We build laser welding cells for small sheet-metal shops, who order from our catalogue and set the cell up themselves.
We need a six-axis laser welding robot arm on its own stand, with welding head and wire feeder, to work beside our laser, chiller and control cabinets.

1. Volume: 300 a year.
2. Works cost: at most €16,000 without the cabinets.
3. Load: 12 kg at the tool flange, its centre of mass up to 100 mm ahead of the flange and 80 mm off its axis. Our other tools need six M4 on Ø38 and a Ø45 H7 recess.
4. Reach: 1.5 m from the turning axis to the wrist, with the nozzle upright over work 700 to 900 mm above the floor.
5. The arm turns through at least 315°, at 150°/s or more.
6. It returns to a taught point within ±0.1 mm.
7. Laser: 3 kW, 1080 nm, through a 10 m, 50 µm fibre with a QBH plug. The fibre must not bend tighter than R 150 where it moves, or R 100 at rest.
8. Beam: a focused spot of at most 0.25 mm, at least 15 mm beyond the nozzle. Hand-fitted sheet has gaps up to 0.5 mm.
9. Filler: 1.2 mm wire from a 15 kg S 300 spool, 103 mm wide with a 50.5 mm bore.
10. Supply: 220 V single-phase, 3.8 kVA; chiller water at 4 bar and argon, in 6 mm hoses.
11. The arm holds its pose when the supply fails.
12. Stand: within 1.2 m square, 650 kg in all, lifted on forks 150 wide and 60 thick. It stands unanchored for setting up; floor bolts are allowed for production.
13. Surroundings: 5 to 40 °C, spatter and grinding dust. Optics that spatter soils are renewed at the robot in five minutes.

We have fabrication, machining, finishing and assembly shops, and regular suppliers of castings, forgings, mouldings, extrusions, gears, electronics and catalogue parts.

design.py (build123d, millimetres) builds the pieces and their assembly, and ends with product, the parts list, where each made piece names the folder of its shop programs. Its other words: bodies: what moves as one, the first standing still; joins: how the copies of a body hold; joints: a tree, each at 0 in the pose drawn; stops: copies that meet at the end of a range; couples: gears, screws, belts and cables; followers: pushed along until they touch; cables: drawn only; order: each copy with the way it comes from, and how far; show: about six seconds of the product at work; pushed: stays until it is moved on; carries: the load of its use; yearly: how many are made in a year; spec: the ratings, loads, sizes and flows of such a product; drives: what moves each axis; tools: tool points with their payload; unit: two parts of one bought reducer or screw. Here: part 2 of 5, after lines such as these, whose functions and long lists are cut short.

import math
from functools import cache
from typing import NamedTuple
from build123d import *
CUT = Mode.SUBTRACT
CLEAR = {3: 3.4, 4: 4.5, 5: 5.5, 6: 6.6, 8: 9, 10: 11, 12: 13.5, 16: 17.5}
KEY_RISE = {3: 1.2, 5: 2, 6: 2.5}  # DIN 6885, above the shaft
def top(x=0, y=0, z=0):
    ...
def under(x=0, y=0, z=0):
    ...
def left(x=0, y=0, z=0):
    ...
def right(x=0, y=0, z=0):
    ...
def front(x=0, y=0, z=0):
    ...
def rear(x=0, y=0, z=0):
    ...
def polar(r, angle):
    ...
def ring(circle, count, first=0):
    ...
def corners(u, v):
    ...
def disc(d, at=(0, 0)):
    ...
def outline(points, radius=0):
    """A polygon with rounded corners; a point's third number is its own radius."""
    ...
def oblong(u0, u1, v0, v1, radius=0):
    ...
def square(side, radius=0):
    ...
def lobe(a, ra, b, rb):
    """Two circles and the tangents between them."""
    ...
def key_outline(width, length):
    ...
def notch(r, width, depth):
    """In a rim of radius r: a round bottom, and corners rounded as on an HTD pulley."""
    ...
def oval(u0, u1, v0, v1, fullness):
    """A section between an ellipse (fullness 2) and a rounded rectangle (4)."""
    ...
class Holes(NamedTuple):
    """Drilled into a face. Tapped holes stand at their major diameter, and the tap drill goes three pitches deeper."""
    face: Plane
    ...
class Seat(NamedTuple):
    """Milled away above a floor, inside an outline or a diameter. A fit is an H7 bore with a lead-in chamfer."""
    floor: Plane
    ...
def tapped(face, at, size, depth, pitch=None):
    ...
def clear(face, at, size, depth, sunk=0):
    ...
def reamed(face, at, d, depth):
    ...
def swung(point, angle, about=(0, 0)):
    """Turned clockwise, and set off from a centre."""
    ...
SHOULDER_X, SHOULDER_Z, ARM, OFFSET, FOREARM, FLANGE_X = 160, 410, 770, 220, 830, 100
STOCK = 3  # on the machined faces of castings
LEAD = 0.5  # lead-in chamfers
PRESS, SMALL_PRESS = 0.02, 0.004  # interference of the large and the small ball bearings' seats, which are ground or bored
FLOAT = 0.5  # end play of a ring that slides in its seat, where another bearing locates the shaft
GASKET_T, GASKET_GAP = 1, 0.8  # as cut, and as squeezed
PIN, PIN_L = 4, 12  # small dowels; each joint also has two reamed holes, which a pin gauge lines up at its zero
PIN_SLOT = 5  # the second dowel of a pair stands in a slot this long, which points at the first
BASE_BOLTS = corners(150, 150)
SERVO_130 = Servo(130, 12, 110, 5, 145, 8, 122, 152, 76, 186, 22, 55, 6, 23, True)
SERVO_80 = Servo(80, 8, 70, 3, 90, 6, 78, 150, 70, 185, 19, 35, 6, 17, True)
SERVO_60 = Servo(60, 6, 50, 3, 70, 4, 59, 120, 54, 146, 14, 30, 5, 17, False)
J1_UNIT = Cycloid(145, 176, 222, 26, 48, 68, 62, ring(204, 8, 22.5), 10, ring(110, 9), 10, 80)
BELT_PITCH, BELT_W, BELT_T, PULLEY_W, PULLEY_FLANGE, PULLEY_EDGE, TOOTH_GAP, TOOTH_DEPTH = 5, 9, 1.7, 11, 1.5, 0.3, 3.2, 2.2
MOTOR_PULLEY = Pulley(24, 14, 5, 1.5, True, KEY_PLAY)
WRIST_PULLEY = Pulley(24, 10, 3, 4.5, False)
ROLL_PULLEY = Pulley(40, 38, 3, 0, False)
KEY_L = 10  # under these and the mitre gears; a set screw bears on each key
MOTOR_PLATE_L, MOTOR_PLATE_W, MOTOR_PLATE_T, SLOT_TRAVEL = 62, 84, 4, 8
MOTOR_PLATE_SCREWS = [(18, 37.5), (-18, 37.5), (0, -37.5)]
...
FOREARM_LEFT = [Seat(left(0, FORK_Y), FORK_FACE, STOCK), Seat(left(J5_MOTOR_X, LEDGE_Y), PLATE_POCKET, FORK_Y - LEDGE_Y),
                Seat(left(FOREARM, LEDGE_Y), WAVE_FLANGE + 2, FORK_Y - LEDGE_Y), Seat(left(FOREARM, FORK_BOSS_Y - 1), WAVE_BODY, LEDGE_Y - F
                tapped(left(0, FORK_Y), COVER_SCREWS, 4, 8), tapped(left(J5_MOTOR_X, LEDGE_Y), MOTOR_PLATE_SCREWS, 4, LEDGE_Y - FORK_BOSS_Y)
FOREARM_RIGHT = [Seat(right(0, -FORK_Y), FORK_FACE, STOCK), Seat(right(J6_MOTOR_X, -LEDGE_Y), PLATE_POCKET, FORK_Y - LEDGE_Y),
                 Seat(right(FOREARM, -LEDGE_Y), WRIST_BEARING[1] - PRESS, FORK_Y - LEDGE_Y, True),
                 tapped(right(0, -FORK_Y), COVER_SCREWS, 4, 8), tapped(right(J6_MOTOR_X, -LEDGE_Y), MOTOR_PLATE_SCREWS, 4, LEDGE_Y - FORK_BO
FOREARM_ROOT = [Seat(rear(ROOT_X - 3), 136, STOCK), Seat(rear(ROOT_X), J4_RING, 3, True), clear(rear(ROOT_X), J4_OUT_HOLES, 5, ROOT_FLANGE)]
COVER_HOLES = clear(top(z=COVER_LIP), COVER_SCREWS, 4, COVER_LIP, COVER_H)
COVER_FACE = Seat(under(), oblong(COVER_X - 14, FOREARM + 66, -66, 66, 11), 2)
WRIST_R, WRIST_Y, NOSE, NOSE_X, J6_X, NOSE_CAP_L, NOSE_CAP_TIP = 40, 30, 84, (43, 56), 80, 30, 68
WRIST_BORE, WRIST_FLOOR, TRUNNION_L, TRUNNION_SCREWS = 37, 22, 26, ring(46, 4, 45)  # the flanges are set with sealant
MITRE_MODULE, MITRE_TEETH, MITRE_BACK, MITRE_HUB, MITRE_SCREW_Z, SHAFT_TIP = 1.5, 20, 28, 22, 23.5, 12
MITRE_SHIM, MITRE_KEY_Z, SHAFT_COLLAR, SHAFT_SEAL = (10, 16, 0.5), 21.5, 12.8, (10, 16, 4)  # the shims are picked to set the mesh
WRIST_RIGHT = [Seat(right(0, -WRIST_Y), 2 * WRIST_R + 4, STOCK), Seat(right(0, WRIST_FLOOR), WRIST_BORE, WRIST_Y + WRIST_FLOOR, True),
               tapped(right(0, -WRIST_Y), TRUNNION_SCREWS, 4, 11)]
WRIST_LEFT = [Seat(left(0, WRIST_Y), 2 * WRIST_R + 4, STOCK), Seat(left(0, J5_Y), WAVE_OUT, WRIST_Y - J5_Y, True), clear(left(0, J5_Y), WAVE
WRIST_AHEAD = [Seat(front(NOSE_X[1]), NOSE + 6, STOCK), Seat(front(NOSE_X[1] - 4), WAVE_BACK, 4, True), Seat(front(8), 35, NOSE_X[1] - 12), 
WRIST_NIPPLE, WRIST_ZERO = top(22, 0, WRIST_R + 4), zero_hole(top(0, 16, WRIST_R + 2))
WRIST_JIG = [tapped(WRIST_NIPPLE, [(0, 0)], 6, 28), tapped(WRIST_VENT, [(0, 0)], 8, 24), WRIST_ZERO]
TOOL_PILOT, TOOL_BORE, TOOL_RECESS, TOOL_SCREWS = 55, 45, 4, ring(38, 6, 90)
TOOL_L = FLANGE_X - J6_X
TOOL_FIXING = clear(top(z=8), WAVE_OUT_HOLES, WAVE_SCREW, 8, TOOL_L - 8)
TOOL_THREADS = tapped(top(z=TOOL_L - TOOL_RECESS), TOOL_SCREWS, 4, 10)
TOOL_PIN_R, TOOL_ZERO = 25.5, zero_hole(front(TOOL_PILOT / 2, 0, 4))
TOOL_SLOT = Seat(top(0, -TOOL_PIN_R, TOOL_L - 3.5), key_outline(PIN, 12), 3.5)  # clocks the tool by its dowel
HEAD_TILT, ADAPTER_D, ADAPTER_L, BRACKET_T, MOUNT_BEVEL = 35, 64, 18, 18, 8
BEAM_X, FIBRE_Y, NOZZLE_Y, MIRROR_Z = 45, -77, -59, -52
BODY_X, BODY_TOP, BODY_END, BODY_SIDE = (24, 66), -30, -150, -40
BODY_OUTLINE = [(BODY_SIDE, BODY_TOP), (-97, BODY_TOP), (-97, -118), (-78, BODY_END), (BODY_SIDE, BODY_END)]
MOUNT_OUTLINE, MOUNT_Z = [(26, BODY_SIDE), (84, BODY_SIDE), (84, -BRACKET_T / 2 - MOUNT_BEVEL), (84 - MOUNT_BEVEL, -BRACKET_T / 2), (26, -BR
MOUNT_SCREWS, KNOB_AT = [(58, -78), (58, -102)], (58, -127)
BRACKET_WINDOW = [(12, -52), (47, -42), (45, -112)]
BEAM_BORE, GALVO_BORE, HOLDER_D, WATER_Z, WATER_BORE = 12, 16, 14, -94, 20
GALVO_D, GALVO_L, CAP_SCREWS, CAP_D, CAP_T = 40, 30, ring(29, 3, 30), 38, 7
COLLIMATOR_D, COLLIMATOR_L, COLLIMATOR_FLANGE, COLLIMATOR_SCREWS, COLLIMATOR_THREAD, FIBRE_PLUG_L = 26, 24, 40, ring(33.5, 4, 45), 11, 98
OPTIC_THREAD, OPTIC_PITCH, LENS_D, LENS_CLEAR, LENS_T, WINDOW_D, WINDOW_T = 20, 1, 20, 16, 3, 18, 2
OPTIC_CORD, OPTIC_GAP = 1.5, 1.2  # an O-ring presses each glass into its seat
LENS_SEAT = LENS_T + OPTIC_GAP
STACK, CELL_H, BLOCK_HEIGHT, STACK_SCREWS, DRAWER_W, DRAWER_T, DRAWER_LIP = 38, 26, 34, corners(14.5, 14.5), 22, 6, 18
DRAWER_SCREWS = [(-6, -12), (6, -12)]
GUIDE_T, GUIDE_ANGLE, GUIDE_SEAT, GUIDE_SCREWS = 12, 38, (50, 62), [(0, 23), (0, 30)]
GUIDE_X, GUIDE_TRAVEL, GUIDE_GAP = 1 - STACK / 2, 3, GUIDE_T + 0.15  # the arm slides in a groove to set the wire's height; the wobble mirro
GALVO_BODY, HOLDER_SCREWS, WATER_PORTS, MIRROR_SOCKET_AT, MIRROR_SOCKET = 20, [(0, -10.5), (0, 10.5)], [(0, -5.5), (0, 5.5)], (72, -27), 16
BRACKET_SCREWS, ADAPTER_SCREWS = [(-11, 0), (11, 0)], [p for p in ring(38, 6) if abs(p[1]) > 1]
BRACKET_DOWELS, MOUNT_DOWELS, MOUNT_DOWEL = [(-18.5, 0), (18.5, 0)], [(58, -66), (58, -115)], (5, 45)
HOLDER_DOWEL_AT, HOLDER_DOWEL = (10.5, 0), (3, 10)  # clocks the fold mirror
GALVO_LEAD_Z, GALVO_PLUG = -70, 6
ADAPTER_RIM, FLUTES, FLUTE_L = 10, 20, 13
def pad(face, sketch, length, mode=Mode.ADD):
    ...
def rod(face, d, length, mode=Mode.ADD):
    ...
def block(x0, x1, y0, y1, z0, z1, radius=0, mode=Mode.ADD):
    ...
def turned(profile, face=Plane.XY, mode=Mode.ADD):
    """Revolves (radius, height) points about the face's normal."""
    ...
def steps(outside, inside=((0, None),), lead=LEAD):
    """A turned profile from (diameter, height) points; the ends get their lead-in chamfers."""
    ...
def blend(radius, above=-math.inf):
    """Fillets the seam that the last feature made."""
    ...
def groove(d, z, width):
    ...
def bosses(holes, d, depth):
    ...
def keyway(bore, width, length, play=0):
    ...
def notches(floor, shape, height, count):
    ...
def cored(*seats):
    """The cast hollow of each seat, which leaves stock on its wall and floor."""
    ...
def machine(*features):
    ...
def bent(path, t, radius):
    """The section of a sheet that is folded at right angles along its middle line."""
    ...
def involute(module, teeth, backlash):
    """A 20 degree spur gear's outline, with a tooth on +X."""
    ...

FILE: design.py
# ---------------------------------------------------------------- Base
@cache
def base_casting():
    with BuildPart() as box:
        pad(front(BOX_X - STOCK), oblong(-BOX_Y, BOX_Y, -STOCK, BOX_H, 6), 185)
        pad(front(BOX_X + 12), oblong(BOX_WALL - BOX_Y, BOX_Y - BOX_WALL, BOX_WALL, BOX_H - BOX_WALL, 5), 160, CUT)
        pad(front(BOX_X - STOCK), oblong(BOX_RIM - BOX_Y, BOX_Y - BOX_RIM, BOX_RIM - 2, BOX_H - BOX_RIM + 2, 4), 20, CUT)
    with BuildPart() as part:
        rod(top(z=-STOCK), DRUM, DRUM_H + STOCK)
        for angle in (45, 135, 225, 315):
            loft([top(z=z) * lobe(polar(root, angle), root_r, polar(toe, angle), toe_r) for z, root, root_r, toe, toe_r in FOOT_ROWS])
            blend(14, above=0)
        add(box.part)
        for x, y in BASE_BOLTS:  # room for the bolts' heads, also in the box's sides
            if x < 0:
                pad(top(x, math.copysign(BOX_Y - 11, y), 4), oblong(-26, 62, -9, 9, 4), BOX_H - 8)
            rod(top(x, y, BOLT_SEAT_Z + STOCK), 36, BOX_H, CUT)
        block(-BLOCK_X - 16, BLOCK_X + 16, -SIDE_PAD_Y, SIDE_PAD_Y, -STOCK, 42, 4)
        block(150, 176, -18, 18, -STOCK, 50, 4)  # datum pad
        rod(top(z=-STOCK), DRUM - 2 * DRUM_WALL - 10, DECK_Z + STOCK, CUT)
        rod(top(z=DECK_Z + DECK_T), DRUM - 2 * DRUM_WALL, DRUM_H, CUT)
        pad(front(-190), oblong(-60, 60, 10, 40, 8), 50, CUT)  # cable port
        rod(top(z=J1_BOSS_Z - STOCK), 136, 10)
        rod(top(z=DECK_Z), 166, J1_Z + 3 + STOCK - DECK_Z)
        rod(top(z=J1_Z + STOCK), J1_UNIT.face - 2 * STOCK, 10, CUT)
        rod(top(), TUBE_D - 2 * STOCK, DRUM_H, CUT)
        rod(BASE_EARTH.face, 18, -18)
        pad(DOG.offset(24), oblong(-15, 15, -DOG_HEEL, DECK_Z - DOG_Z + 8, 8), -24 - DOG_GAP / 2 - DOG_PIVOT[1].depth)  # the J1 stop's cheeks, slot and abutments
        pad(DOG_SLOT.floor, Face(DOG_SLOT.shape.outer_wire().offset_2d(-STOCK)), DOG_SLOT.height, CUT)
        abutment = [swung((DOG_T / 2 + J1_BUFFER[1], J1_BUFFER_Z + v), DOG_LEAN) for v in (-20, 24)]
        for side in (1, -1):
            pad(DOG.offset(-19), outline([(side * u, v) for u, v in (*abutment, (70, abutment[1][1]), (70, abutment[0][1]))], 2), 36)
        pad(front(170), oblong(-22, 22, -10, 6, 3), 10, CUT)  # pry notch
    return part.part


def make_base():
    with BuildPart() as part:
        add(base_casting())
        machine(*BASE_BELOW, *BASE_ABOVE, *BASE_BEHIND, BASE_FIXTURE, BASE_DOWELS, SADDLE_THREADS, BLOCK_HOLES, SPOOL_HOLES, DOG_SLOT, *DOG_PIVOT, J1_INLET, J1_ZERO, BASE_EARTH)
    return part.part


def make_stop_dog():
    with BuildPart() as part:
        block(-DOG_T / 2, DOG_T / 2, -DOG_HEEL, DOG_L, -DOG_W / 2, DOG_W / 2)
        machine(*DOG_HOLES)
    return part.part


def make_connector_panel():
    with BuildPart() as part:
        pad(top(), oblong(-BOX_Y, BOX_Y, 1 - BOX_H / 2, BOX_H / 2 - 1, 5), PANEL_T)
        pad(top(*POWER_AT), outline(corners(POWER_CUTOUT[0] / 2, POWER_CUTOUT[1] / 2), 3), PANEL_T, CUT)
        rod(top(*SIGNAL_AT), SIGNAL_CUTOUT, PANEL_T, CUT)
        machine(clear(top(z=PANEL_T), PANEL_SCREWS, 5, PANEL_T), *PANEL_THREADS)
    return part.part


def make_battery_board():
    with BuildPart() as part:
        pad(top(), outline(corners(BOARD_L / 2, BOARD_W / 2), 2), BOARD_T)
        machine(Holes(top(z=BOARD_T), BOARD_SCREWS, 3.2, BOARD_T), Holes(top(z=BOARD_T), CELL_PEGS, 2.65, BOARD_T))
    return part.part


@cache
def make_locating_block():
    with BuildPart() as part:
        pad(top(), outline(corners(BLOCK_W / 2, BLOCK_H / 2), 3), BLOCK_T)
        machine(clear(top(z=BLOCK_T), [(0, z - sum(BLOCK_SCREWS) / 2) for z in BLOCK_SCREWS], 6, BLOCK_T))
    return part.part


SPOOL_PATH = [(-SPOOL_T / 2, SPOOL_TAB), (-SPOOL_T / 2, SPOOL_SHELF), (SPOOL_T / 2 - SPOOL_OUT, SPOOL_SHELF), (SPOOL_T / 2 - SPOOL_OUT, SPOOL_DROP)]
SPOOL_BRACKET_HOLES = [clear(right(0, -SPOOL_T), SPOOL_HOLES.at, 6, SPOOL_T), clear(left(0, SPOOL_T - SPOOL_OUT, SPINDLE_Z), [(u, v) for u, v in SPINDLE_THREADS.at], 6, SPOOL_T)]


def make_spool_bracket():
    with BuildPart() as part:
        pad(front(-SPOOL_W / 2), bent(SPOOL_PATH, SPOOL_T, SPOOL_BEND), SPOOL_W)
        machine(*SPOOL_BRACKET_HOLES)
    return part.part


SPINDLE_TAP = (SPOOL_THREAD, SPOOL_PITCH, SPOOL_THREAD_L + 2 * SPOOL_PITCH)
SPINDLE_PROFILE = steps([(SPINDLE_RIM, 0), (SPINDLE_RIM, SPINDLE_COLLAR), (SPINDLE_D, SPINDLE_COLLAR), (SPINDLE_D, SPINDLE_L)],
                        [(SPOOL_THREAD - SPOOL_PITCH, 0), (SPOOL_THREAD - SPOOL_PITCH, SPINDLE_L - SPINDLE_TAP[2]), (SPOOL_THREAD, SPINDLE_L - SPINDLE_TAP[2]), (SPOOL_THREAD, SPINDLE_L)])
SPOOL_KEEPER_PROFILE = steps([(SPOOL_THREAD, -SPOOL_THREAD_L), (SPOOL_THREAD, 0), (SPINDLE_RIM, 0), (SPINDLE_RIM, 7), (SPINDLE_D - 6, 7), (SPINDLE_D - 6, 11)], [(10, -SPOOL_THREAD_L), (10, 11)])


def relief(thread, pitch=1):
    """Behind a fine thread that ends at z = 0."""
    return thread - 1.6 * pitch, -2 * pitch, 2 * pitch


def make_spool_spindle():
    with BuildPart() as part:
        turned(SPINDLE_PROFILE)
        machine(SPINDLE_THREADS)
    return part.part


def make_spool_keeper():
    with BuildPart() as part:
        turned(SPOOL_KEEPER_PROFILE)
        groove(*relief(SPOOL_THREAD, SPOOL_PITCH))
    return part.part


TUBE_SEAT = TUBE_D - 0.04
GUIDE_TUBE_PROFILE = steps([(TUBE_FLANGE, 0), (TUBE_FLANGE, TUBE_FLANGE_T), (TUBE_SEAT, TUBE_FLANGE_T), (TUBE_SEAT, TUBE_FLANGE_T + TUBE_L)],
                           [(TUBE_BORE + 5, 0), (TUBE_BORE + 1.5, 4), (TUBE_BORE, 8), (TUBE_BORE, TUBE_FLANGE_T + TUBE_L)], 1)  # a bell mouth for the harness
GUIDE_TUBE_HOLES = [clear(under(), TUBE_SCREWS, 5, TUBE_FLANGE_T), Holes(under(), [GREASE_WAY], 12, TUBE_FLANGE_T)]


def make_guide_tube():
    with BuildPart() as part:
        turned(GUIDE_TUBE_PROFILE)
        machine(*GUIDE_TUBE_HOLES)
    return part.part


# ---------------------------------------------------------------- Waist
def waist_room():
    rows = [(z, x0 + WAIST_WALL, x1 - WAIST_WALL - 1, y0 + WAIST_WALL, y1 - WAIST_WALL - 1, n) for z, x0, x1, y0, y1, n in WAIST_ROWS]
    rows[0], rows[-1] = (rows[0][0] - 1, *rows[0][1:]), (rows[-1][0] + 1, *rows[-1][1:])
    with BuildPart() as part:
        loft([top(z=z) * oval(*row) for z, *row in rows])
        pad(right(0, J2_MOTOR_Y - MOUTH_WALL), lobe(SHOULDER, MOUTH_R + MOUTH_WALL, MOUTH_TIP, MOUTH_TIP_R + MOUTH_WALL), -230, CUT)  # lines the J2 motor's mouth
        pad(NAME_FLAT.offset(-WAIST_WALL), outline(corners(40, 38), 8), 40, CUT)
        pad(ARM_FLAT.offset(-WAIST_WALL), oblong(-8, 90, -6, 100, 4), 40, CUT)
        pad(SCOOP_SLOPE.offset(WAIST_WALL), outline(SCOOP_LIP), -25, CUT)
    return part.part


def j1_lug():
    """Meets the J1 stop's dog. Its foot lies in the waist's floor."""
    with BuildPart() as part:
        block(-J1_LUG, J1_LUG, WHEEL_ROOM / 2 + 2, DOG_R + DOG_W / 2 + 8, SOLE_Z, FLOOR_Z)
        block(-J1_LUG / 2, J1_LUG / 2, WHEEL_ROOM / 2 + 10, DOG_R + DOG_W / 2, J1_RING_Z + 2, SOLE_Z + 2, 2)
        blend(LUG_ROOT)
    return part.part


def j2_stop():
    """A block outboard of the J1 motor, on a neck and a thickened wall."""
    x, y, z = J2_BUMPER_AT
    back = [swung((-x - J2_BUMPER[1], z + v), J2_STOPS[0], SHOULDER) for v in (-46, 22)]
    ahead = [swung((x + J2_BUMPER[1], z + v), J2_STOPS[1], SHOULDER) for v in (10, -42)]
    foot = ahead[0][1]
    pad(right(0, y + 15), outline([*ahead, *back, (-12, 322), (28, foot)], 3), 33)
    pad(right(0, -116), oblong(38, 60, foot + 1, 326, 3), 45)
    pad(right(0, -116), oblong(50, 65, foot + 2, 325, 3), 32)
    pad(right(0, -105), outline([(38, foot + 1), (100, foot + 1), (100, 352), (56, 352), (38, 330)], 6), 18)


@cache
def waist_casting():
    room, lug = waist_room(), j1_lug()
    with BuildPart() as part:
        loft([top(z=z) * oval(*row) for z, *row in WAIST_ROWS])
        pad(left(*PAD_AT), square(PAD, 4), -52)
        blend(6)
        pad(right(*LUG_AT), square(LUG, 5), -80)
        blend(6)
        add(room, mode=CUT)
        pad(NAME_FLAT, outline(corners(32, 27), 5), -16)
        pad(NAME_FLAT, outline(corners(32, 27), 5), 20, CUT)
        pad(right(0, 200), outline(SCOOP), 400, CUT)
        block(J1_MOTOR[0] - 70, 56, -200, -8, J1_MOTOR_Z + 26, 440, 6, CUT)  # the J1 motor's way in
        pad(top(z=SOLE_Z), oval(-163, 171, -163, 162, 2), SOLE_T)
        pad(ARM_FLAT, oblong(0, 90, 0, 100, 6), 30, CUT)
        turned([(0, 0), (BARREL_D / 2, 0), (BARREL_D / 2, 22), (BARREL_D / 2 - 2, 24), (BARREL_END_D / 2, BARREL_END - BARREL_Y + STOCK, 3), (0, BARREL_END - BARREL_Y + STOCK)], left(SHOULDER_X, BARREL_Y - STOCK, SHOULDER_Z))
        for at in ring(BARREL_D - 12, 12, 15):  # bosses behind the case screws
            pad(left(SHOULDER_X, BARREL_Y + 4, SHOULDER_Z), disc(16, at), 28)
        j2_stop()
        pad(right(0, J2_MOTOR_Y + STOCK), lobe(SHOULDER, MOUTH_R, MOUTH_TIP, MOUTH_TIP_R), -220, CUT)
        rod(front(70, *MOUTH_PORT), 44, 40, CUT)  # the J2 cables' way into the tub
        rod(right(SHOULDER_X, BARREL_Y - STOCK, SHOULDER_Z), BARREL_D + 6, 30, CUT)  # room for the upper arm's hub
        cored(*WAIST_RIGHT[1:3])
        rod(J2_MOTOR.offset(-30), SERVO_130.pilot - 2 * STOCK, 40, CUT)
        rod(J2_NIPPLE, 18, -12)
        turned([(0, 0), (15, 0), (19, -40), (26, -72), (16, -92), (0, -92)], top(*EYE_AT))
        turned([(0, -38), (8, -38, 4), (12, -93), (0, -93)], top(*EYE_AT), CUT)  # cores the eyebolt's boss
        pad(right(*OUTLET_AT), oblong(-27, 40, -OUTLET_H / 2, OUTLET_H / 2, 8), -OUTLET_W)
        pad(right(*OUTLET_AT).offset(-12), oblong(-20, 60, 10 - OUTLET_H / 2, OUTLET_H / 2 - 10, 6), 19 - OUTLET_W, CUT)
        # the J1 gear case
        rod(top(z=J1_RING_Z - STOCK), J1_RING, 30)
        rod(top(z=J1_RING_Z), WHEEL_ROOM + 24, FLOOR_Z - J1_RING_Z + 2)
        rod(top(*J1_MOTOR, PINION_Z - 12), 76, FLOOR_Z - PINION_Z + 14)
        pad(top(*J1_MOTOR, J1_MOTOR_Z - 2), oblong(-70, 70, -110, 70, 6), 35, CUT)
        pad(top(*J1_MOTOR, FLOOR_Z + 4), square(SERVO_130.flange - 2, 24), J1_MOTOR_Z + STOCK - FLOOR_Z - 4)
        rod(top(z=J1_RING_Z - 10), WHEEL_ROOM, FLOOR_Z - J1_RING_Z + 10, CUT)
        cored(WAIST_BELOW[1], WAIST_ABOVE[1])
        rod(top(*J1_MOTOR, PINION_Z), 50, 70, CUT)
        rod(top(z=WHEEL_BEARING_Z), 96, TUBE_SEAL_Z + TUBE_SEAL[2] - WHEEL_BEARING_Z)
        rod(under(z=WHEEL_BEARING_Z + WHEEL_BEARING[2] - STOCK), WHEEL_BEARING[1] - 2 * STOCK, 10, CUT)
        rod(top(z=WHEEL_BEARING_Z), TUBE_SEAL[1] - 2 * STOCK, 50, CUT)
        add(lug)
        pad(J1_ZERO.face.offset(-12), oblong(-8, 8, -9, FLOOR_Z + 4 - J1_ZERO.face.origin.Z, 3), -15)
    return part.part


WAIST_SHOULDER = Seat(under(z=TUBE_SEAL_Z - 3), WHEEL_BEARING[1] - 6, 4)  # clears the bearing's inner ring


def make_waist():
    with BuildPart() as part:
        add(waist_casting())
        machine(*WAIST_BELOW, WAIST_SHOULDER, *WAIST_ABOVE, *WAIST_RIGHT, *WAIST_LEFT, *WAIST_JIG, WAIST_FIXTURE)
    return part.part


WHEEL_TOP, WHEEL_SEAT = WHEEL_BEARING_Z + WHEEL_BEARING[2] - WHEEL_Z, WHEEL_BEARING[0] + PRESS
WHEEL_PROFILE = steps([(MODULE * (WHEEL_TEETH + 2), 0), (MODULE * (WHEEL_TEETH + 2), WHEEL_W), (66, WHEEL_W), (66, WHEEL_BEARING_Z - WHEEL_Z), (WHEEL_SEAT, WHEEL_BEARING_Z - WHEEL_Z), (WHEEL_SEAT, WHEEL_TOP)],
                      [(WHEEL_PILOT, 0), (WHEEL_PILOT, 5), (TUBE_D + 3, 5), (TUBE_D + 3, WHEEL_TOP)])
WHEEL_HOLES = clear(top(z=WHEEL_W - 6), WHEEL_SCREWS, 5, WHEEL_W - 6, 6)
WHEEL_VENTS = Holes(top(z=WHEEL_W), ring(116, 3, 30), 9, WHEEL_W)  # let the grease through


def make_j1_wheel():
    with BuildPart() as part:
        turned(WHEEL_PROFILE)
        pad(top(), involute(MODULE, WHEEL_TEETH, BACKLASH), WHEEL_TOP, Mode.INTERSECT)
        machine(WHEEL_HOLES, WHEEL_VENTS)
    return part.part

PINION_PROFILE = steps([(MODULE * (PINION_TEETH + 2), 0), (MODULE * (PINION_TEETH + 2), PINION_W), (PINION_HUB, PINION_W), (PINION_HUB, PINION_L)], [(SERVO_130.shaft, 0), (SERVO_130.shaft, PINION_L)])
PINION_THREAD = tapped(front(PINION_HUB / 2, 0, PINION_SCREW_Z), [(0, 0)], 5, 7)


def make_j1_pinion():
    with BuildPart() as part:
        turned(PINION_PROFILE)
        pad(top(), involute(MODULE, PINION_TEETH, BACKLASH), PINION_L, Mode.INTERSECT)
        keyway(SERVO_130.shaft, SERVO_130.key, PINION_L)
        machine(PINION_THREAD)
    return part.part


def make_lug_plate():
    with BuildPart() as part:
        pad(top(), outline([(-LUG / 2, -LUG / 2), (LUG / 2, -LUG / 2), (LUG / 2, LUG / 2), (12, CLAMP_RISE + 14), (-12, CLAMP_RISE + 14), (-LUG / 2, LUG / 2)], 5), LUG_PLATE_T)
        machine(clear(top(z=LUG_PLATE_T), [*LUG_SCREWS, (0, CLAMP_RISE)], 6, LUG_PLATE_T))
    return part.part


# ---------------------------------------------------------------- Upper arm
def hub(d, faces, z, mode=Mode.ADD):
    length = faces[0] - faces[1]
    turned([(0, 0), (d / 2, 0, 2), (d / 2 - 1, length - 20, 30), (d / 2 - 14, length, 6), (0, length)], right(0, faces[0], z), mode)


@cache
def upper_arm_casting():
    hubs = [(LOW_HUB, LOW_HUB_Y, 0), (HIGH_HUB, HIGH_HUB_Y, ARM)]
    with BuildPart() as room:
        loft([top(z=z) * oblong(ARM_WALL - w, w - ARM_WALL, y0 + ARM_WALL, y1 - ARM_WALL, ARM_EDGE - ARM_WALL) for z, w, y0, y1 in ARM_ROWS])
        for sizes in hubs:
            hub(*sizes, CUT)
        pad(POCKET_FLOOR.offset(ARM_WALL - 1), oblong(-90, 90, 134, 206), -20, CUT)
        rod(ARM_EARTH.face, 16, -20, CUT)
    with BuildPart() as part:
        loft([top(z=z) * oblong(-w, w, y0, y1, ARM_EDGE) for z, w, y0, y1 in ARM_ROWS])
        for sizes in hubs:
            hub(*sizes)
            blend(6)
        for face in ARM_GLANDS:
            rod(face, 56, -20)
        bosses(CLAMP_THREAD, 20, 14)
        add(room.part, mode=CUT)
        for window in WINDOWS:
            pad(right(0, -120), outline(window, 4), 40, CUT)
        for thread in BUMPER_THREADS:
            rod(thread.face, J2_BUMPER[0] + 2, -thread.depth)
        for pocket in POCKETS:
            pad(POCKET_FLOOR, outline(pocket, 4), -10, CUT)
        cored(*ARM_INSIDE)
        for outlet in ARM_FIXTURE:
            rod(outlet.face, 36, 12, CUT)
        turned([(0, 0), (LOW_POCKET / 2, 0, 4), (LOW_POCKET / 2 + 3, 30), (0, 30)], right(0, J2_Y - LOW_WEB - WEB_SKIN), CUT)
        turned([(0, 0), (HIGH_POCKET / 2, 0, 4), (HIGH_POCKET / 2 + 4, 50), (0, 50)], right(0, J3_Y - HIGH_WEB - WEB_SKIN, ARM), CUT)
        pad(ARM_ZERO[1].face, lobe(Vector(*J3_ZERO_AT) * 0.86, 12, J3_ZERO_AT, 6), -ARM_ZERO[1].depth)  # zero lug, which the J3 bumper passes
    return part.part


def make_upper_arm():
    with BuildPart() as part:
        add(upper_arm_casting())
        machine(*ARM_INSIDE, *ARM_OUTSIDE, *ARM_FIXTURE, *ARM_PORTS, *BUMPER_THREADS, ARM_EARTH, *ARM_ZERO, CLAMP_THREAD)
    return part.part


# ---------------------------------------------------------------- Elbow
def lid_outline(inset=0):
    u, v, c = LID_L / 2 - inset, LID_W / 2 - inset, 14 - inset / 2
    return outline([(u, c - v), (u, v - c), (u - c, v), (c - u, v), (-u, v - c), (-u, c - v), (c - u, -v), (u - c, -v)], 5)


@cache
def elbow_casting():
    axis, back = front(0, 0, OFFSET), ROLL_BACK - STOCK
    barrels = [([(0, 0), (ELBOW_D / 2, 0), (ELBOW_D / 2, 20), (ELBOW_D / 2 - 2, ELBOW_END - ELBOW_Y + STOCK, 3), (0, ELBOW_END - ELBOW_Y + STOCK)], left(0, ELBOW_Y - STOCK)),
               ([(0, back), (ROLL_DRUM / 2, back), (ROLL_DRUM / 2, ROLL_FRONT - 8), (ROLL_DRUM / 2 - 7, ROLL_FRONT + STOCK), (0, ROLL_FRONT + STOCK)], axis)]
    with BuildPart() as room:
        loft([front(x) * oblong(y0 + NECK_WALL + 3, y1 - NECK_WALL - 3, z0 + NECK_WALL + 4 + x / 25, z1 - NECK_WALL - x / 25, 12) for x, y0, y1, z0, z1, _ in NECK_ROWS[:5]])
        for barrel in barrels:
            turned(*barrel, CUT)
    with BuildPart() as part:
        loft([front(x) * oblong(*row) for x, *row in NECK_ROWS])
        for barrel in barrels:
            turned(*barrel)
            blend(6)
        add(room.part, mode=CUT)
        pad(NECK_PORT, key_outline(NECK_PORT_W, NECK_PORT_L), 60, CUT)
        pad(right(0, REAR_PAD[3]), outline([(REAR_PAD[0], REAR_PAD[4], 8), (REAR_PAD[1], REAR_PAD[4], 8), (0, 84), (-82, 10)]), REAR_PAD[3] - REAR_PAD[2])
        pad(right(0, REAR_PAD[3] + 1), outline([(REAR_PAD[0] + 11, REAR_PAD[4] - 11), (REAR_PAD[1] - 4, REAR_PAD[4] - 11), (-79, 54)], 4), REAR_PAD[3] - REAR_PAD[2] - 10, CUT)
        turned([(0, 0), (13, 0), (22, -20), (22, -30), (0, -30)], J3_STOP)
        pad(J3_STOP.offset(-27), lobe((0, 0), 23, (-34, -38), 26), -16)
        rod(J3_MOTOR.offset(STOCK), ELBOW_MOUTH, 120, CUT)
        cored(*ELBOW_RIGHT[1:3])
        rod(J3_MOTOR.offset(-30), SERVO_80.pilot - 2 * STOCK, 40, CUT)
        rod(J3_NIPPLE, 18, -10)
        # the J4 gear case
        pad(axis.offset(back), lobe((0, 0), ROLL_DRUM / 2 - 1, J4_MOTOR, BULGE / 2 - 1), 60)
        turned([(0, back), (BULGE / 2, back), (BULGE / 2 - 1, BULGE_FRONT, 18), (0, BULGE_FRONT)], front(0, J4_MOTOR[0], OFFSET + J4_MOTOR[1]))
        for angle in BULGE_RIBS:
            pad(front(ROLL_BACK + 2, J4_MOTOR[0], OFFSET + J4_MOTOR[1]), disc(14, polar(BULGE / 2 - 3, angle)), 46)
        pad(ELBOW_ZERO[1].face, oblong(-14, 6, -8, 8, 3), -12)
        block(188, 272, -60, 60, OFFSET + 48, FEEDER_Z + STOCK, 8)
        pad(front(196), outline([(-146, 162), (-60, 172), (-60, 262), (-146, 222)], 4), 54)
        pad(front(204), outline([(-132, 173), (-84, 179), (-86, 238), (-132, 216)], 4), 60, CUT)
        pad(axis.offset(back), lobe((0, 0), BELT_ROOM, J4_MOTOR, BULGE_ROOM), ROLL_WALL_X - 2 - back, CUT)
        rod(front(back, J4_MOTOR[0] + 8, OFFSET + J4_MOTOR[1] - 5), 56, BULGE_FRONT - 10 - back, CUT)
        cored(*ELBOW_AHEAD[1:])
        rod(axis.offset(back), J4_SHAFT + 14, 80, CUT)
        # the junction box
        pad(LID.offset(STOCK), lid_outline(), JUNCTION_Y[0] - JUNCTION_Y[1] - STOCK)
        extrude(front(JUNCTION_X[1], sum(JUNCTION_Y) / 2, sum(JUNCTION_Z) / 2) * outline(corners(23, 25), 9), 7, taper=30)
        for threads in SPARE_THREADS:
            bosses(threads, 16, 1.5 * threads.depth)
        pad(LID.offset(STOCK), lid_outline(JUNCTION_RIM), -20, CUT)
        pad(LID.offset(-12), lid_outline(6), JUNCTION_Y[0] - JUNCTION_Y[1] + 12 + JUNCTION_WALL, CUT)
        pad(LID, disc(SPLITTER_D, (LID_GLAND, 0)), -70, CUT)
    return part.part


def make_elbow():
    with BuildPart() as part:
        add(elbow_casting())
        machine(*ELBOW_RIGHT, *ELBOW_LEFT, *ELBOW_AHEAD, *ELBOW_BEHIND, *ELBOW_ABOVE, *ELBOW_JIG)
    return part.part


def make_junction_lid():
    with BuildPart() as part:
        pad(top(), lid_outline(), LID_T)
        rod(top(LID_GLAND), GLAND + 0.5, LID_T, CUT)
        machine(clear(top(z=LID_T), LID_SCREWS, 4, LID_T))
    return part.part


def make_lid_gasket():
    with BuildPart() as part:
        pad(top(), lid_outline(), GASKET_T)
        pad(top(), lid_outline(JUNCTION_RIM), GASKET_T, CUT)
        machine(clear(top(z=GASKET_T), LID_SCREWS, 4, GASKET_T))
    return part.part


J4_MOTOR_ON_PLATE = Plane(top(J4_MOTOR[0], -J4_MOTOR[1], REAR_PLATE_T).location * Rot(0, 0, J4_MOTOR_TURN))
REAR_PLATE_HOLES = [clear(top(z=REAR_PLATE_T), REAR_SCREWS, 5, REAR_PLATE_T), reamed(top(z=REAR_PLATE_T), REAR_DOWELS[:1], PIN, REAR_PLATE_T)]
REAR_PLATE_SLOT = Seat(top(*REAR_DOWELS[1]).rotated((0, 0, J4_MOTOR_TURN)), key_outline(PIN, PIN_SLOT), REAR_PLATE_T)
REAR_PLATE_OUTLINE = lobe((0, 0), ROLL_DRUM / 2, (J4_MOTOR[0], -J4_MOTOR[1]), BULGE / 2)
REAR_PLATE_RELIEF = Holes(J4_MOTOR_ON_PLATE, MOTOR_PLATE_THREADS.at, 8, 2)  # for the tips of the motor's screws
REAR_PLATE_THREADS = [tapped(J4_MOTOR_ON_PLATE, MOTOR_PLATE_SCREWS + HATCH_SCREWS, 4, REAR_PLATE_T), tapped(top(z=REAR_PLATE_T), J4_TUBE_SCREWS, 4, REAR_PLATE_T)]


def hatch_outline(u=0, v=0):
    return oblong(HATCH_U - HATCH_L / 2 - u, HATCH_U + HATCH_L / 2 + u, -HATCH_W / 2 - v, HATCH_W / 2 + v, 6)


def make_rear_plate():
    with BuildPart() as part:
        pad(top(), REAR_PLATE_OUTLINE, REAR_PLATE_T)
        rod(J4_MOTOR_ON_PLATE, 52, -REAR_PLATE_T, CUT)
        rod(top(), J4_TUBE + 0.4, REAR_PLATE_T, CUT)
        pad(J4_MOTOR_ON_PLATE, hatch_outline(), -REAR_PLATE_T, CUT)
        machine(*REAR_PLATE_HOLES, REAR_PLATE_SLOT, REAR_PLATE_RELIEF, *REAR_PLATE_THREADS)
    return part.part


def make_belt_hatch():
    with BuildPart() as part:
        pad(top(), hatch_outline(4, 12), HATCH_T)
        machine(clear(top(z=HATCH_T), HATCH_SCREWS, 4, HATCH_T))
    return part.part


@cache
def make_motor_plate():
    with BuildPart() as part:
        pad(top(), outline(corners(MOTOR_PLATE_L / 2, MOTOR_PLATE_W / 2), 6), MOTOR_PLATE_T)
        rod(top(), SERVO_60.pilot + 0.3, MOTOR_PLATE_T, CUT)
        for u, v in MOTOR_PLATE_SCREWS:
            pad(top(), lobe((u - SLOT_TRAVEL / 2, v), CLEAR[4] / 2, (u + SLOT_TRAVEL / 2, v), CLEAR[4] / 2), MOTOR_PLATE_T, CUT)
        machine(MOTOR_PLATE_THREADS)
    return part.part


ROLL_TUBE_PROFILE = steps([(J4_TUBE_FLANGE, 0), (J4_TUBE_FLANGE, 4), (J4_TUBE, 4), (J4_TUBE, J4_TUBE_L)], [(J4_TUBE_BORE, 0), (J4_TUBE_BORE, J4_TUBE_L)])
ROLL_TUBE_HOLES = clear(under(), J4_TUBE_SCREWS, 4, 4)


def make_roll_tube():
    with BuildPart() as part:
        turned(ROLL_TUBE_PROFILE)
        machine(ROLL_TUBE_HOLES)
    return part.part


def pulley_profile(p, stub=0):
    """stub: stock on the flange, by which it is held while the teeth are cut."""
    end, flange = p.rim + PULLEY_W, p.flange
    if p.flange_first:
        outside = [(flange, -stub), (flange, p.rim), (p.d, p.rim), (p.d, end)]
    else:
        outside = [(p.bore + 2.4, 0), (p.bore + 2.4, p.rim)] * bool(p.rim) + [(p.d, p.rim), (p.d, end), (flange, end), (flange, end + PULLEY_FLANGE + stub)]
    return steps(outside, [(p.bore, outside[0][1]), (p.bore, outside[-1][1])], PULLEY_EDGE)


def pulley_thread(p):
    return tapped(front(p.d / 2, 0, p.rim + PULLEY_W / 2), [(0, 0)], 4, (p.d - p.bore) / 2 + 1)


def tooth_gap(p):
    return notch(p.d / 2, TOOTH_GAP, TOOTH_DEPTH)


def pulley(p):
    with BuildPart() as part:
        turned(pulley_profile(p))
        notches(top(z=p.rim), tooth_gap(p), PULLEY_W, p.teeth)
        keyway(p.bore, p.key, p.rim + PULLEY_W + PULLEY_FLANGE, p.key_play)
        machine(pulley_thread(p))
    return part.part


@cache
def make_motor_pulley():
    return pulley(MOTOR_PULLEY)


@cache
def make_wrist_pulley():
    return pulley(WRIST_PULLEY)


def make_roll_pulley():
    return pulley(ROLL_PULLEY)


# ---------------------------------------------------------------- Forearm and wrist
def beam_outline(x0, r, corner):
    """A side of the forearm: square at the root, round about J5."""
    return outline([(x0, -r, corner), (FOREARM + r, -r, r), (FOREARM + r, r, r), (x0, r, corner)])


@cache
def forearm_casting():
    x, w, h, r = FORK_ROWS[-1]
    with BuildPart() as part:
        loft([front(x) * oblong(-w, w, -h, h, r) for x, w, h, r in FORK_ROWS])
        turned([(0, ROOT_OUTSIDE[0][1]), *ROOT_OUTSIDE, (0, ROOT_OUTSIDE[-1][1])], front())
        blend(20)
        pad(front(x), oblong(-w, w, -h, h, r), FOREARM - x)
        turned([(0, -w), (FORK_R, -w, r), (FORK_R, w, r), (0, w)], left(FOREARM))
        pad(right(0, FORK_Y + 2), beam_outline(COVER_X, FORK_R - 0.5, 26), 2 * FORK_Y + 4)  # the covers' pads
        block(CROTCH, FOREARM + 80, -FORK_GAP, FORK_GAP, -70, 70, 16, CUT)
        for face in (left(FOREARM), right(FOREARM)):
            turned([(0, FORK_BOSS_Y), *FORK_BOSS, (0, FORK_BOSS[-1][1])], face)
        for mark in FOREARM_ZERO:
            pad(mark.face, outline(corners(11, 5.5), 2), -7)
        turned([(0, ROOT_INSIDE[0][1]), *ROOT_INSIDE, (0, ROOT_INSIDE[-1][1])], front(), CUT)
        loft([front(x) * oblong(-w, w, -h, h, r) for x, w, h, r in FORK_ROOM], ruled=True, mode=CUT)
        rod(RING_THREAD.face.offset(2), 18, -2 - RING_THREAD.depth)
        pad(front(BAY_X[0] - 10), oblong(-LEDGE_Y - 2, LEDGE_Y + 2, 1 - BAY_Z, BAY_Z - 1, 3), 14, CUT)
        pad(front(548), oblong(-FORK_BOSS_Y, FORK_BOSS_Y, -BAY_ROOM, BAY_ROOM, 6), BAY_X[1] + 2 - 548, CUT)
        pad(right(0, 70), oblong(*BAY_X, -BAY_Z, BAY_Z, 3), 140, CUT)
        rod(left(FOREARM), WAVE_BODY - 2 * STOCK, 70, CUT)
        rod(right(FOREARM), WRIST_BEARING[1] - 2 * STOCK, 70, CUT)
        cored(FOREARM_LEFT[2])
        for at in J4_OUT_HOLES:  # scallops for the root screws
            pad(ROOT_SCREWS.face, lobe(at, 6, Vector(*at) * 1.5, 10), 100, CUT)
    return part.part


def make_forearm():
    with BuildPart() as part:
        add(forearm_casting())
        machine(*FOREARM_LEFT, *FOREARM_RIGHT, *FOREARM_ROOT, *FOREARM_ZERO, RING_THREAD)
    return part.part


COVER_ROWS = [(-2, COVER_X - 0.2, FORK_R - 0.3, 26), (COVER_LIP + 2, COVER_X + 0.3, FORK_R - 0.8, 26), (COVER_H, COVER_X + 26, FORK_R - 17, 18)]  # z, root, radius, corner
COVER_ROOM = [(-2.5, COVER_X + 12, FORK_R - 12, 16), (COVER_H - COVER_WALL, COVER_X + 30, FORK_R - 21, 12)]


@cache
def cover_casting():
    with BuildPart() as part:
        loft([top(z=z) * beam_outline(*row) for z, *row in COVER_ROWS], ruled=True)
        loft([top(z=z) * beam_outline(*row) for z, *row in COVER_ROOM], ruled=True, mode=CUT)
    return part.part


@cache
def make_forearm_cover():
    with BuildPart() as part:
        add(cover_casting())
        machine(COVER_FACE, COVER_HOLES)
    return part.part


@cache
def make_cover_gasket():
    with BuildPart() as part:
        pad(top(), beam_outline(COVER_X, FORK_R - 0.5, 26), GASKET_T)
        pad(top(), beam_outline(COVER_X + 12, FORK_R - 11, 16), GASKET_T, CUT)
        machine(clear(top(z=GASKET_T), COVER_SCREWS, 4, GASKET_T))
    return part.part


@cache
def wrist_casting():
    with BuildPart() as part:
        pad(right(0, WRIST_Y), outline([(-WRIST_R, -WRIST_R, WRIST_R), (NOSE_X[0] + 2, -WRIST_R, 0), (NOSE_X[0] + 2, WRIST_R, 0), (-WRIST_R, WRIST_R, WRIST_R)]), 2 * WRIST_Y)
        pad(front(-WRIST_R), outline(corners(WRIST_Y + 1, WRIST_R + 1), 12), 90, Mode.INTERSECT)
        rod(right(0, WRIST_Y + 2), 2 * WRIST_R - 12, 2 * WRIST_Y + 4)
        turned([(0, NOSE_X[0]), (NOSE / 2, NOSE_X[0], 2), (NOSE / 2, NOSE_X[1] + 2), (0, NOSE_X[1] + 2)], front())
        for face in (left(), right()):  # clears the fork's bosses
            turned([*((r + 1.5, y - 1) for r, y in FORK_BOSS), (FORK_BOSS[0][0], FORK_GAP + 1)], face, CUT)
        rod(WRIST_NIPPLE, 20, -8)
        pad(WRIST_ZERO.face, square(11, 2), -6)
        cored(WRIST_RIGHT[1])
        rod(front(), 29, 70, CUT)
    return part.part


def make_wrist():
    with BuildPart() as part:
        add(wrist_casting())
        machine(*WRIST_RIGHT, *WRIST_LEFT, *WRIST_AHEAD, *WRIST_JIG)
    return part.part


# The J5 unit locates the wrist, so the trunnion slides in its bearing. The inner 6800 locates the cross shaft, and the outer one slides in its seat.
SHAFT_SEAT, SHAFT_JOURNAL, TRUNNION_D = SHAFT_BEARING[1] - SMALL_PRESS, SHAFT_BEARING[0] + SMALL_PRESS, WRIST_BEARING[0] - 0.01
TRUNNION_COLLAR, COLLAR_Z = 59, LEDGE_Y + WRIST_BEARING[2] + FLOAT - WRIST_Y  # keeps the wrist bearing in its seat when the forearm is warm
OUTER_SEAT_Z = TRUNNION_L - SHAFT_BEARING[2] - FLOAT
SHAFT_SEAL_Z = OUTER_SEAT_Z - 1 - SHAFT_SEAL[2]
TRUNNION_PROFILE = steps([(WRIST_BORE - 0.03, -3), (WRIST_BORE - 0.03, 0), (TRUNNION_D - 2 * LEAD, 0), (TRUNNION_D, LEAD), (TRUNNION_D, COLLAR_Z), (TRUNNION_COLLAR, COLLAR_Z), (TRUNNION_COLLAR, TRUNNION_L)],
                         [(MITRE_HUB + 2, -3), (MITRE_HUB + 2, -1), (SHAFT_SEAT, -1), (SHAFT_SEAT, SHAFT_BEARING[2]), (17, SHAFT_BEARING[2]), (14, SHAFT_BEARING[2] + 2), (14, SHAFT_SEAL_Z),
                          (SHAFT_SEAL[1], SHAFT_SEAL_Z), (SHAFT_SEAL[1], OUTER_SEAT_Z - 1), (17, OUTER_SEAT_Z), (SHAFT_BEARING[1], OUTER_SEAT_Z), (SHAFT_BEARING[1], TRUNNION_L)])
TRUNNION_HOLES = clear(top(z=TRUNNION_L), TRUNNION_SCREWS, 4, TRUNNION_L)


def make_bearing_seat():
    with BuildPart() as part:
        turned(TRUNNION_PROFILE)
        machine(TRUNNION_HOLES)
    return part.part


def key_seat(z):
    """In one of the wrist's 10 mm shafts."""
    return Seat(front(WAVE_SHAFT / 2 + KEY_RISE[WRIST_PULLEY.key] - WRIST_PULLEY.key, 0, z), key_outline(WRIST_PULLEY.key, KEY_L), 2)


MITRE_SHOULDER, PULLEY_KEY_Y = MITRE_BACK + MITRE_SHIM[2], BELT_Y + PULLEY_W / 2
CROSS_SHAFT_PROFILE = steps([(WAVE_SHAFT - 0.02, SHAFT_TIP), (WAVE_SHAFT - 0.02, MITRE_SHOULDER), (SHAFT_COLLAR, MITRE_SHOULDER), (SHAFT_COLLAR, WRIST_Y),
                             (SHAFT_JOURNAL, WRIST_Y), (SHAFT_JOURNAL, FORK_Y), (WAVE_SHAFT - 0.02, FORK_Y + 1), (WAVE_SHAFT - 0.02, SHAFT_END)])
KEY_SEATS = [key_seat(MITRE_KEY_Z), key_seat(PULLEY_KEY_Y)]


def make_cross_shaft():
    with BuildPart() as part:
        turned(CROSS_SHAFT_PROFILE)
        machine(*KEY_SEATS)
    return part.part


NOSE_CAP_PROFILE = steps([(NOSE, -7.5), (NOSE, 10), (NOSE_CAP_TIP, NOSE_CAP_L - 4), (NOSE_CAP_TIP, NOSE_CAP_L)],
                         [(WAVE_FLANGE + 0.2, -7.5), (WAVE_FLANGE + 0.2, 0), (WAVE_BODY + 0.4, 0), (WAVE_BODY + 0.4, 13.5), (TOOL_PILOT + 0.6, 13.5), (TOOL_PILOT + 0.6, NOSE_CAP_L)])
NOSE_CAP_HOLES = clear(top(z=4), WAVE_CASE_HOLES, 4, 4)
NOSE_SPOT, NOSE_SPOT_R = 7, 35  # a spot face in the cone, on which the drill starts square
NOSE_CAP_ZERO = Holes(front(NOSE_SPOT_R, 0, WAVE_FLANGE_Z[0] + TOOL_ZERO.face.origin.Z), [(0, 0)], PIN, NOSE_SPOT_R - TOOL_PILOT / 2, head=(NOSE_SPOT, NOSE / 2 - NOSE_SPOT_R), reamed=True)

NOSE_CAP_SCALLOPS = [Seat(NOSE_CAP_HOLES.face, lobe(at, 4.5, Vector(*at) * 1.4, 4.5), NOSE_CAP_L - 4) for at in WAVE_CASE_HOLES]


def make_nose_cap():
    with BuildPart() as part:
        turned(NOSE_CAP_PROFILE)
        machine(*NOSE_CAP_SCALLOPS, NOSE_CAP_HOLES, NOSE_CAP_ZERO)
    return part.part


TOOL_PROFILE = steps([(TOOL_PILOT, -2), (TOOL_PILOT, TOOL_L)],
                     [(WAVE_OUT, -2), (WAVE_OUT, 0), (12, 0), (12, TOOL_L - TOOL_RECESS), (TOOL_BORE, TOOL_L - TOOL_RECESS), (TOOL_BORE, TOOL_L)])


def make_tool_flange():
    with BuildPart() as part:
        turned(TOOL_PROFILE)
        machine(TOOL_FIXING, TOOL_THREADS, TOOL_SLOT, TOOL_ZERO)
    return part.part


# ---------------------------------------------------------------- Laser head
# The beam comes down the collimator, crosses from the wobble mirror to a fixed one, and leaves through lens, window and nozzle.
ADAPTER = Plane((0, 0, 0), Vector(1, 0, 0).rotate(Axis.Y, -HEAD_TILT), Vector(0, 0, -1).rotate(Axis.Y, -HEAD_TILT))
ADAPTER_PROFILE = steps([(TOOL_BORE - 0.04, 0.5 - TOOL_RECESS), (TOOL_BORE - 0.04, 0), (ADAPTER_D, 0), (ADAPTER_D, ADAPTER_RIM), (ADAPTER_D - 10, ADAPTER_L - 2), (ADAPTER_D - 10, ADAPTER_L)])
ADAPTER_HOLES = [clear(top(z=8), ADAPTER_SCREWS, 4, 8 + TOOL_RECESS, ADAPTER_L - 8), clear(under(z=6), BRACKET_SCREWS, 5, ADAPTER_L - 6, 5.5 + TOOL_RECESS)]
ADAPTER_DOWELS = [reamed(top(z=ADAPTER_L), BRACKET_DOWELS[:1], PIN, 6), reamed(under(), [(-TOOL_PIN_R, 0)], PIN, 9)]
ADAPTER_SLOT = Seat(top(*BRACKET_DOWELS[1], ADAPTER_L - ADAPTER_DOWELS[0].depth).rotated((0, 0, 90)), key_outline(PIN, PIN_SLOT), ADAPTER_DOWELS[0].depth)
FLUTE = notch(ADAPTER_D / 2, TOOTH_GAP, TOOTH_DEPTH)


def make_head_adapter():
    with BuildPart() as part:
        turned(ADAPTER_PROFILE)
        notches(top(), FLUTE, FLUTE_L, FLUTES)
        machine(*ADAPTER_HOLES, *ADAPTER_DOWELS, ADAPTER_SLOT)
    return part.part


BRACKET_FOOT = [(p.X, p.Z) for p in (ADAPTER.from_local_coords((u, 0, ADAPTER_L)) for u in (-24, 24))]
BRACKET_OUTLINE = outline([BRACKET_FOOT[0], (42, -140, 6), (74, -140, 6), (74, -58, 12), BRACKET_FOOT[1]])
BRACKET_HOLES = [clear(right(0, -BRACKET_T / 2), [*MOUNT_SCREWS, KNOB_AT], 5, BRACKET_T), reamed(right(0, -BRACKET_T / 2), MOUNT_DOWELS, MOUNT_DOWEL[0], 8)]
BRACKET_THREADS = tapped(Plane(ADAPTER.offset(ADAPTER_L).origin, ADAPTER.x_dir, -ADAPTER.z_dir), BRACKET_SCREWS, 5, 15)
BRACKET_PINS = reamed(BRACKET_THREADS.face, BRACKET_DOWELS, PIN, 7)


def make_head_bracket():
    with BuildPart() as part:
        pad(right(0, BRACKET_T / 2), BRACKET_OUTLINE, BRACKET_T)
        pad(right(0, BRACKET_T / 2), outline(BRACKET_WINDOW, 5.5), BRACKET_T, CUT)
        machine(*BRACKET_HOLES, BRACKET_THREADS, BRACKET_PINS)
    return part.part


MOUNT_T = -BODY_SIDE - BRACKET_T / 2
MOUNT_HOLES = [clear(right(0, BODY_SIDE), [*MOUNT_SCREWS, KNOB_AT], 5, MOUNT_T), reamed(right(0, BODY_SIDE), MOUNT_DOWELS, MOUNT_DOWEL[0], MOUNT_T),
               Holes(right(0, BODY_SIDE), [(MIRROR_SOCKET_AT[0], GALVO_LEAD_Z)], 9, 12)]
SOCKET_THREAD = tapped(top(*MIRROR_SOCKET_AT, MOUNT_Z[0]), [(0, 0)], MIRROR_SOCKET, 12, 1.5)
LEAD_ROOM = Holes(SOCKET_THREAD.face, [(0, 0)], MIRROR_SOCKET - SOCKET_THREAD.pitch, 32)  # the socket's lead turns freely in it, and is then drawn out at the side


def make_head_mount():
    with BuildPart() as part:
        pad(top(z=MOUNT_Z[1]), outline(MOUNT_OUTLINE), MOUNT_Z[0] - MOUNT_Z[1])
        machine(*MOUNT_HOLES, SOCKET_THREAD, LEAD_ROOM)
    return part.part


GALVO, WATER = front(BODY_X[1], FIBRE_Y, MIRROR_Z), front(BODY_X[1], FIBRE_Y, WATER_Z)
HOLDER = Plane((BODY_X[0], NOZZLE_Y, MIRROR_Z), (0, -1, -1), (-1, 0, 0))
COLLIMATOR, STACK_TOP = top(BEAM_X, FIBRE_Y, BODY_TOP), top(BEAM_X, NOZZLE_Y, BODY_END)
BODY_FRONT = [Seat(GALVO.offset(-29), GALVO_BORE, 29, True), Seat(WATER.offset(-30), WATER_BORE, 30, True), tapped(GALVO, CAP_SCREWS, 3, 8), tapped(WATER, CAP_SCREWS, 3, 8)]
BODY_REAR = [Seat(HOLDER.offset(-29), HOLDER_D, 29, True), tapped(HOLDER, HOLDER_SCREWS, 3, 7), tapped(rear(BODY_X[0], FIBRE_Y, WATER_Z), WATER_PORTS, 5, 12),
             reamed(HOLDER, [HOLDER_DOWEL_AT], HOLDER_DOWEL[0], 6), tapped(rear(BODY_X[0], -88, -70), [(0, 0)], 8, 11)]
BODY_JIG = [Holes(COLLIMATOR, [(0, 0)], BEAM_BORE, BODY_TOP - MIRROR_Z), Holes(under(*STACK_TOP.origin), [(0, 0)], BEAM_BORE, MIRROR_Z - BODY_END),
            Holes(left(BEAM_X, BODY_SIDE, MIRROR_Z), [(0, 0)], 10, BODY_SIDE - FIBRE_Y), tapped(COLLIMATOR, COLLIMATOR_SCREWS, 3, 8),
            tapped(under(*STACK_TOP.origin), STACK_SCREWS, 4, 12), tapped(left(0, BODY_SIDE), [(x, -z) for x, z in (*MOUNT_SCREWS, KNOB_AT)], 5, 13),
            reamed(left(0, BODY_SIDE), [(x, -z) for x, z in MOUNT_DOWELS], MOUNT_DOWEL[0], 8)]


def make_head_body():
    with BuildPart() as part:
        pad(front(BODY_X[0]), outline(BODY_OUTLINE, 1), BODY_X[1] - BODY_X[0])
        machine(*BODY_FRONT, *BODY_REAR, *BODY_JIG)
    return part.part


COLLIMATOR_PROFILE = steps([(COLLIMATOR_FLANGE, 0), (COLLIMATOR_FLANGE, 4), (COLLIMATOR_D, 4), (COLLIMATOR_D, COLLIMATOR_L)],
                           [(LENS_D + 0.1, 0), (LENS_D + 0.1, LENS_SEAT), (LENS_CLEAR, LENS_SEAT), (LENS_CLEAR, COLLIMATOR_L - 14), (OPTIC_THREAD - OPTIC_PITCH, COLLIMATOR_L - 14),
                            (OPTIC_THREAD - OPTIC_PITCH, COLLIMATOR_L - COLLIMATOR_THREAD), (OPTIC_THREAD, COLLIMATOR_L - COLLIMATOR_THREAD), (OPTIC_THREAD, COLLIMATOR_L)], 0.3)
COLLIMATOR_HOLES = clear(top(z=4), COLLIMATOR_SCREWS, 3, 4)


def make_collimator_tube():
    with BuildPart() as part:
        turned(COLLIMATOR_PROFILE)
        machine(COLLIMATOR_HOLES)
    return part.part


GALVO_PROFILE = steps([(GALVO_D, 0), (GALVO_D, GALVO_L)], [(GALVO_BODY + 0.1, 0), (GALVO_BODY + 0.1, GALVO_L)])
GALVO_SOCKET = tapped(Plane(Rot(0, 0, -30) * front(GALVO_BODY / 2, 0, MIRROR_SOCKET_AT[0] - BODY_X[1]).location), [(0, 0)], GALVO_PLUG, 5, 0.5)  # its plug also clocks it in the housing
GALVO_HOLES = [clear(top(z=GALVO_L), CAP_SCREWS, 3, GALVO_L), Holes(GALVO_SOCKET.face.offset((GALVO_D - GALVO_BODY) / 2), [(0, 0)], 7.5, 12), tapped(left(0, GALVO_D / 2, GALVO_L / 2), [(0, 0)], 4, 11)]


def make_galvo_housing():
    with BuildPart() as part:
        turned(GALVO_PROFILE)
        machine(*GALVO_HOLES)
    return part.part


GALVO_CAP_PROFILE = steps([(CAP_D, 0), (CAP_D, CAP_T)])
WATER_CAP_PROFILE = steps([(WATER_BORE - 0.04, -7), (WATER_BORE - 0.04, 0), (CAP_D, 0), (CAP_D, CAP_T)])
WATER_GROOVE = (WATER_BORE - 2.4, -4.6, 2.1)  # diameter, start and width, for a 1.5 cord
CAP_HOLES = clear(top(z=CAP_T / 2), CAP_SCREWS, 3, CAP_T / 2, CAP_T / 2)


def make_galvo_cap():
    with BuildPart() as part:
        turned(GALVO_CAP_PROFILE)
        machine(CAP_HOLES)
    return part.part


def make_water_cap():
    with BuildPart() as part:
        turned(WATER_CAP_PROFILE)
        groove(*WATER_GROOVE)
        machine(CAP_HOLES)
    return part.part


HOLDER_REACH = BEAM_X - BODY_X[0] + 7
HOLDER_PROFILE = steps([(HOLDER_D - 0.04, -HOLDER_REACH), (HOLDER_D - 0.04, 0), (28, 0), (28, 4)])
HOLDER_FLAT = Seat(front(-2), oblong(-12, 12, -HOLDER_REACH - 6, 14 - HOLDER_REACH, 3.5), 10)
HOLDER_HOLES = [clear(top(z=4), HOLDER_SCREWS, 3, 4), reamed(top(z=4), [HOLDER_DOWEL_AT], HOLDER_DOWEL[0], 4)]


def make_mirror_holder():
    with BuildPart() as part:
        turned(HOLDER_PROFILE)
        machine(HOLDER_FLAT, *HOLDER_HOLES)
    return part.part


CELL_CUTS = [Seat(top(z=-LENS_SEAT), LENS_D + 0.1, LENS_SEAT, True), Holes(top(z=-LENS_SEAT), [(0, 0)], 14, CELL_H - LENS_SEAT), clear(top(), STACK_SCREWS, 4, CELL_H)]
# A 1 x 4 ramp presses the cover glass's O-ring down as the drawer goes in, and the beam bore's edge is broken for it
RAMP_RISE, RAMP_RUN = 1, 4
RAMP_ANGLE = math.degrees(math.atan2(RAMP_RISE, RAMP_RUN))
CELL_RAMP = Seat(under(STACK / 2 - RAMP_RUN, 0, -CELL_H).rotated((0, -RAMP_ANGLE, 0)), oblong(-5, 10, -DRAWER_W / 2, DRAWER_W / 2, 4), 2)
CELL_MOUTH = Seat(under(z=2 - CELL_H), CELL_CUTS[1].d, 2, True)


def make_lens_cell():
    with BuildPart() as part:
        pad(top(), square(STACK, 2), -CELL_H)
        machine(*CELL_CUTS, CELL_RAMP, CELL_MOUTH)
    return part.part


WINDOW_CUTS = [Seat(top(z=-DRAWER_T), oblong(-DRAWER_W / 2 - 1, STACK / 2 + 12, -DRAWER_W / 2, DRAWER_W / 2, 10), DRAWER_T),
               Holes(top(z=-DRAWER_T), [(0, 0)], 14, BLOCK_HEIGHT - DRAWER_T), clear(top(), STACK_SCREWS, 4, BLOCK_HEIGHT)]
NOZZLE_SEAT = tapped(under(z=-BLOCK_HEIGHT), [(0, 0)], OPTIC_THREAD, 11, OPTIC_PITCH)
GAS_Z = -11  # under the cover glass
GAS_PORT = tapped(rear(GUIDE_X, 0, GAS_Z), [(0, 0)], 5, 12)
GUIDE_GROOVE = Seat(rear(GUIDE_X), oblong(-GUIDE_GAP / 2, GUIDE_GAP / 2, -6, BLOCK_HEIGHT + 6, 5), STACK / 2 + GUIDE_X)
WINDOW_JIG = [tapped(front(STACK / 2), DRAWER_SCREWS, 3, 7), tapped(rear(GUIDE_X), GUIDE_SCREWS, 3, 5), GAS_PORT]


def make_window_block():
    with BuildPart() as part:
        pad(top(), square(STACK, 2), -BLOCK_HEIGHT)
        machine(*WINDOW_CUTS, NOZZLE_SEAT, GUIDE_GROOVE, *WINDOW_JIG)
    return part.part


DRAWER_OUTLINE = outline([(STACK / 2 + 5, -DRAWER_W / 2 + 0.1, 1), (STACK / 2 + 5, DRAWER_W / 2 - 0.1, 1), (-DRAWER_W / 2, DRAWER_W / 2 - 0.1, 10), (-DRAWER_W / 2, -DRAWER_W / 2 + 0.1, 10)])
DRAWER_TOP, WINDOW_Z = -0.2, -WINDOW_T - OPTIC_GAP
DRAWER_CUTS = [Seat(top(z=WINDOW_Z), WINDOW_D + 0.1, DRAWER_TOP - WINDOW_Z), Holes(top(z=WINDOW_Z), [(0, 0)], 14, DRAWER_T)]  # the pocket's square edge keeps the O-ring in
DRAWER_STEP = Seat(under(z=0.05 - DRAWER_T), oblong(-22, STACK / 2, -20, 20, 6), DRAWER_LIP - DRAWER_T + 0.1)
DRAWER_HOLES = clear(front(STACK / 2 + 5), DRAWER_SCREWS, 3, 5)
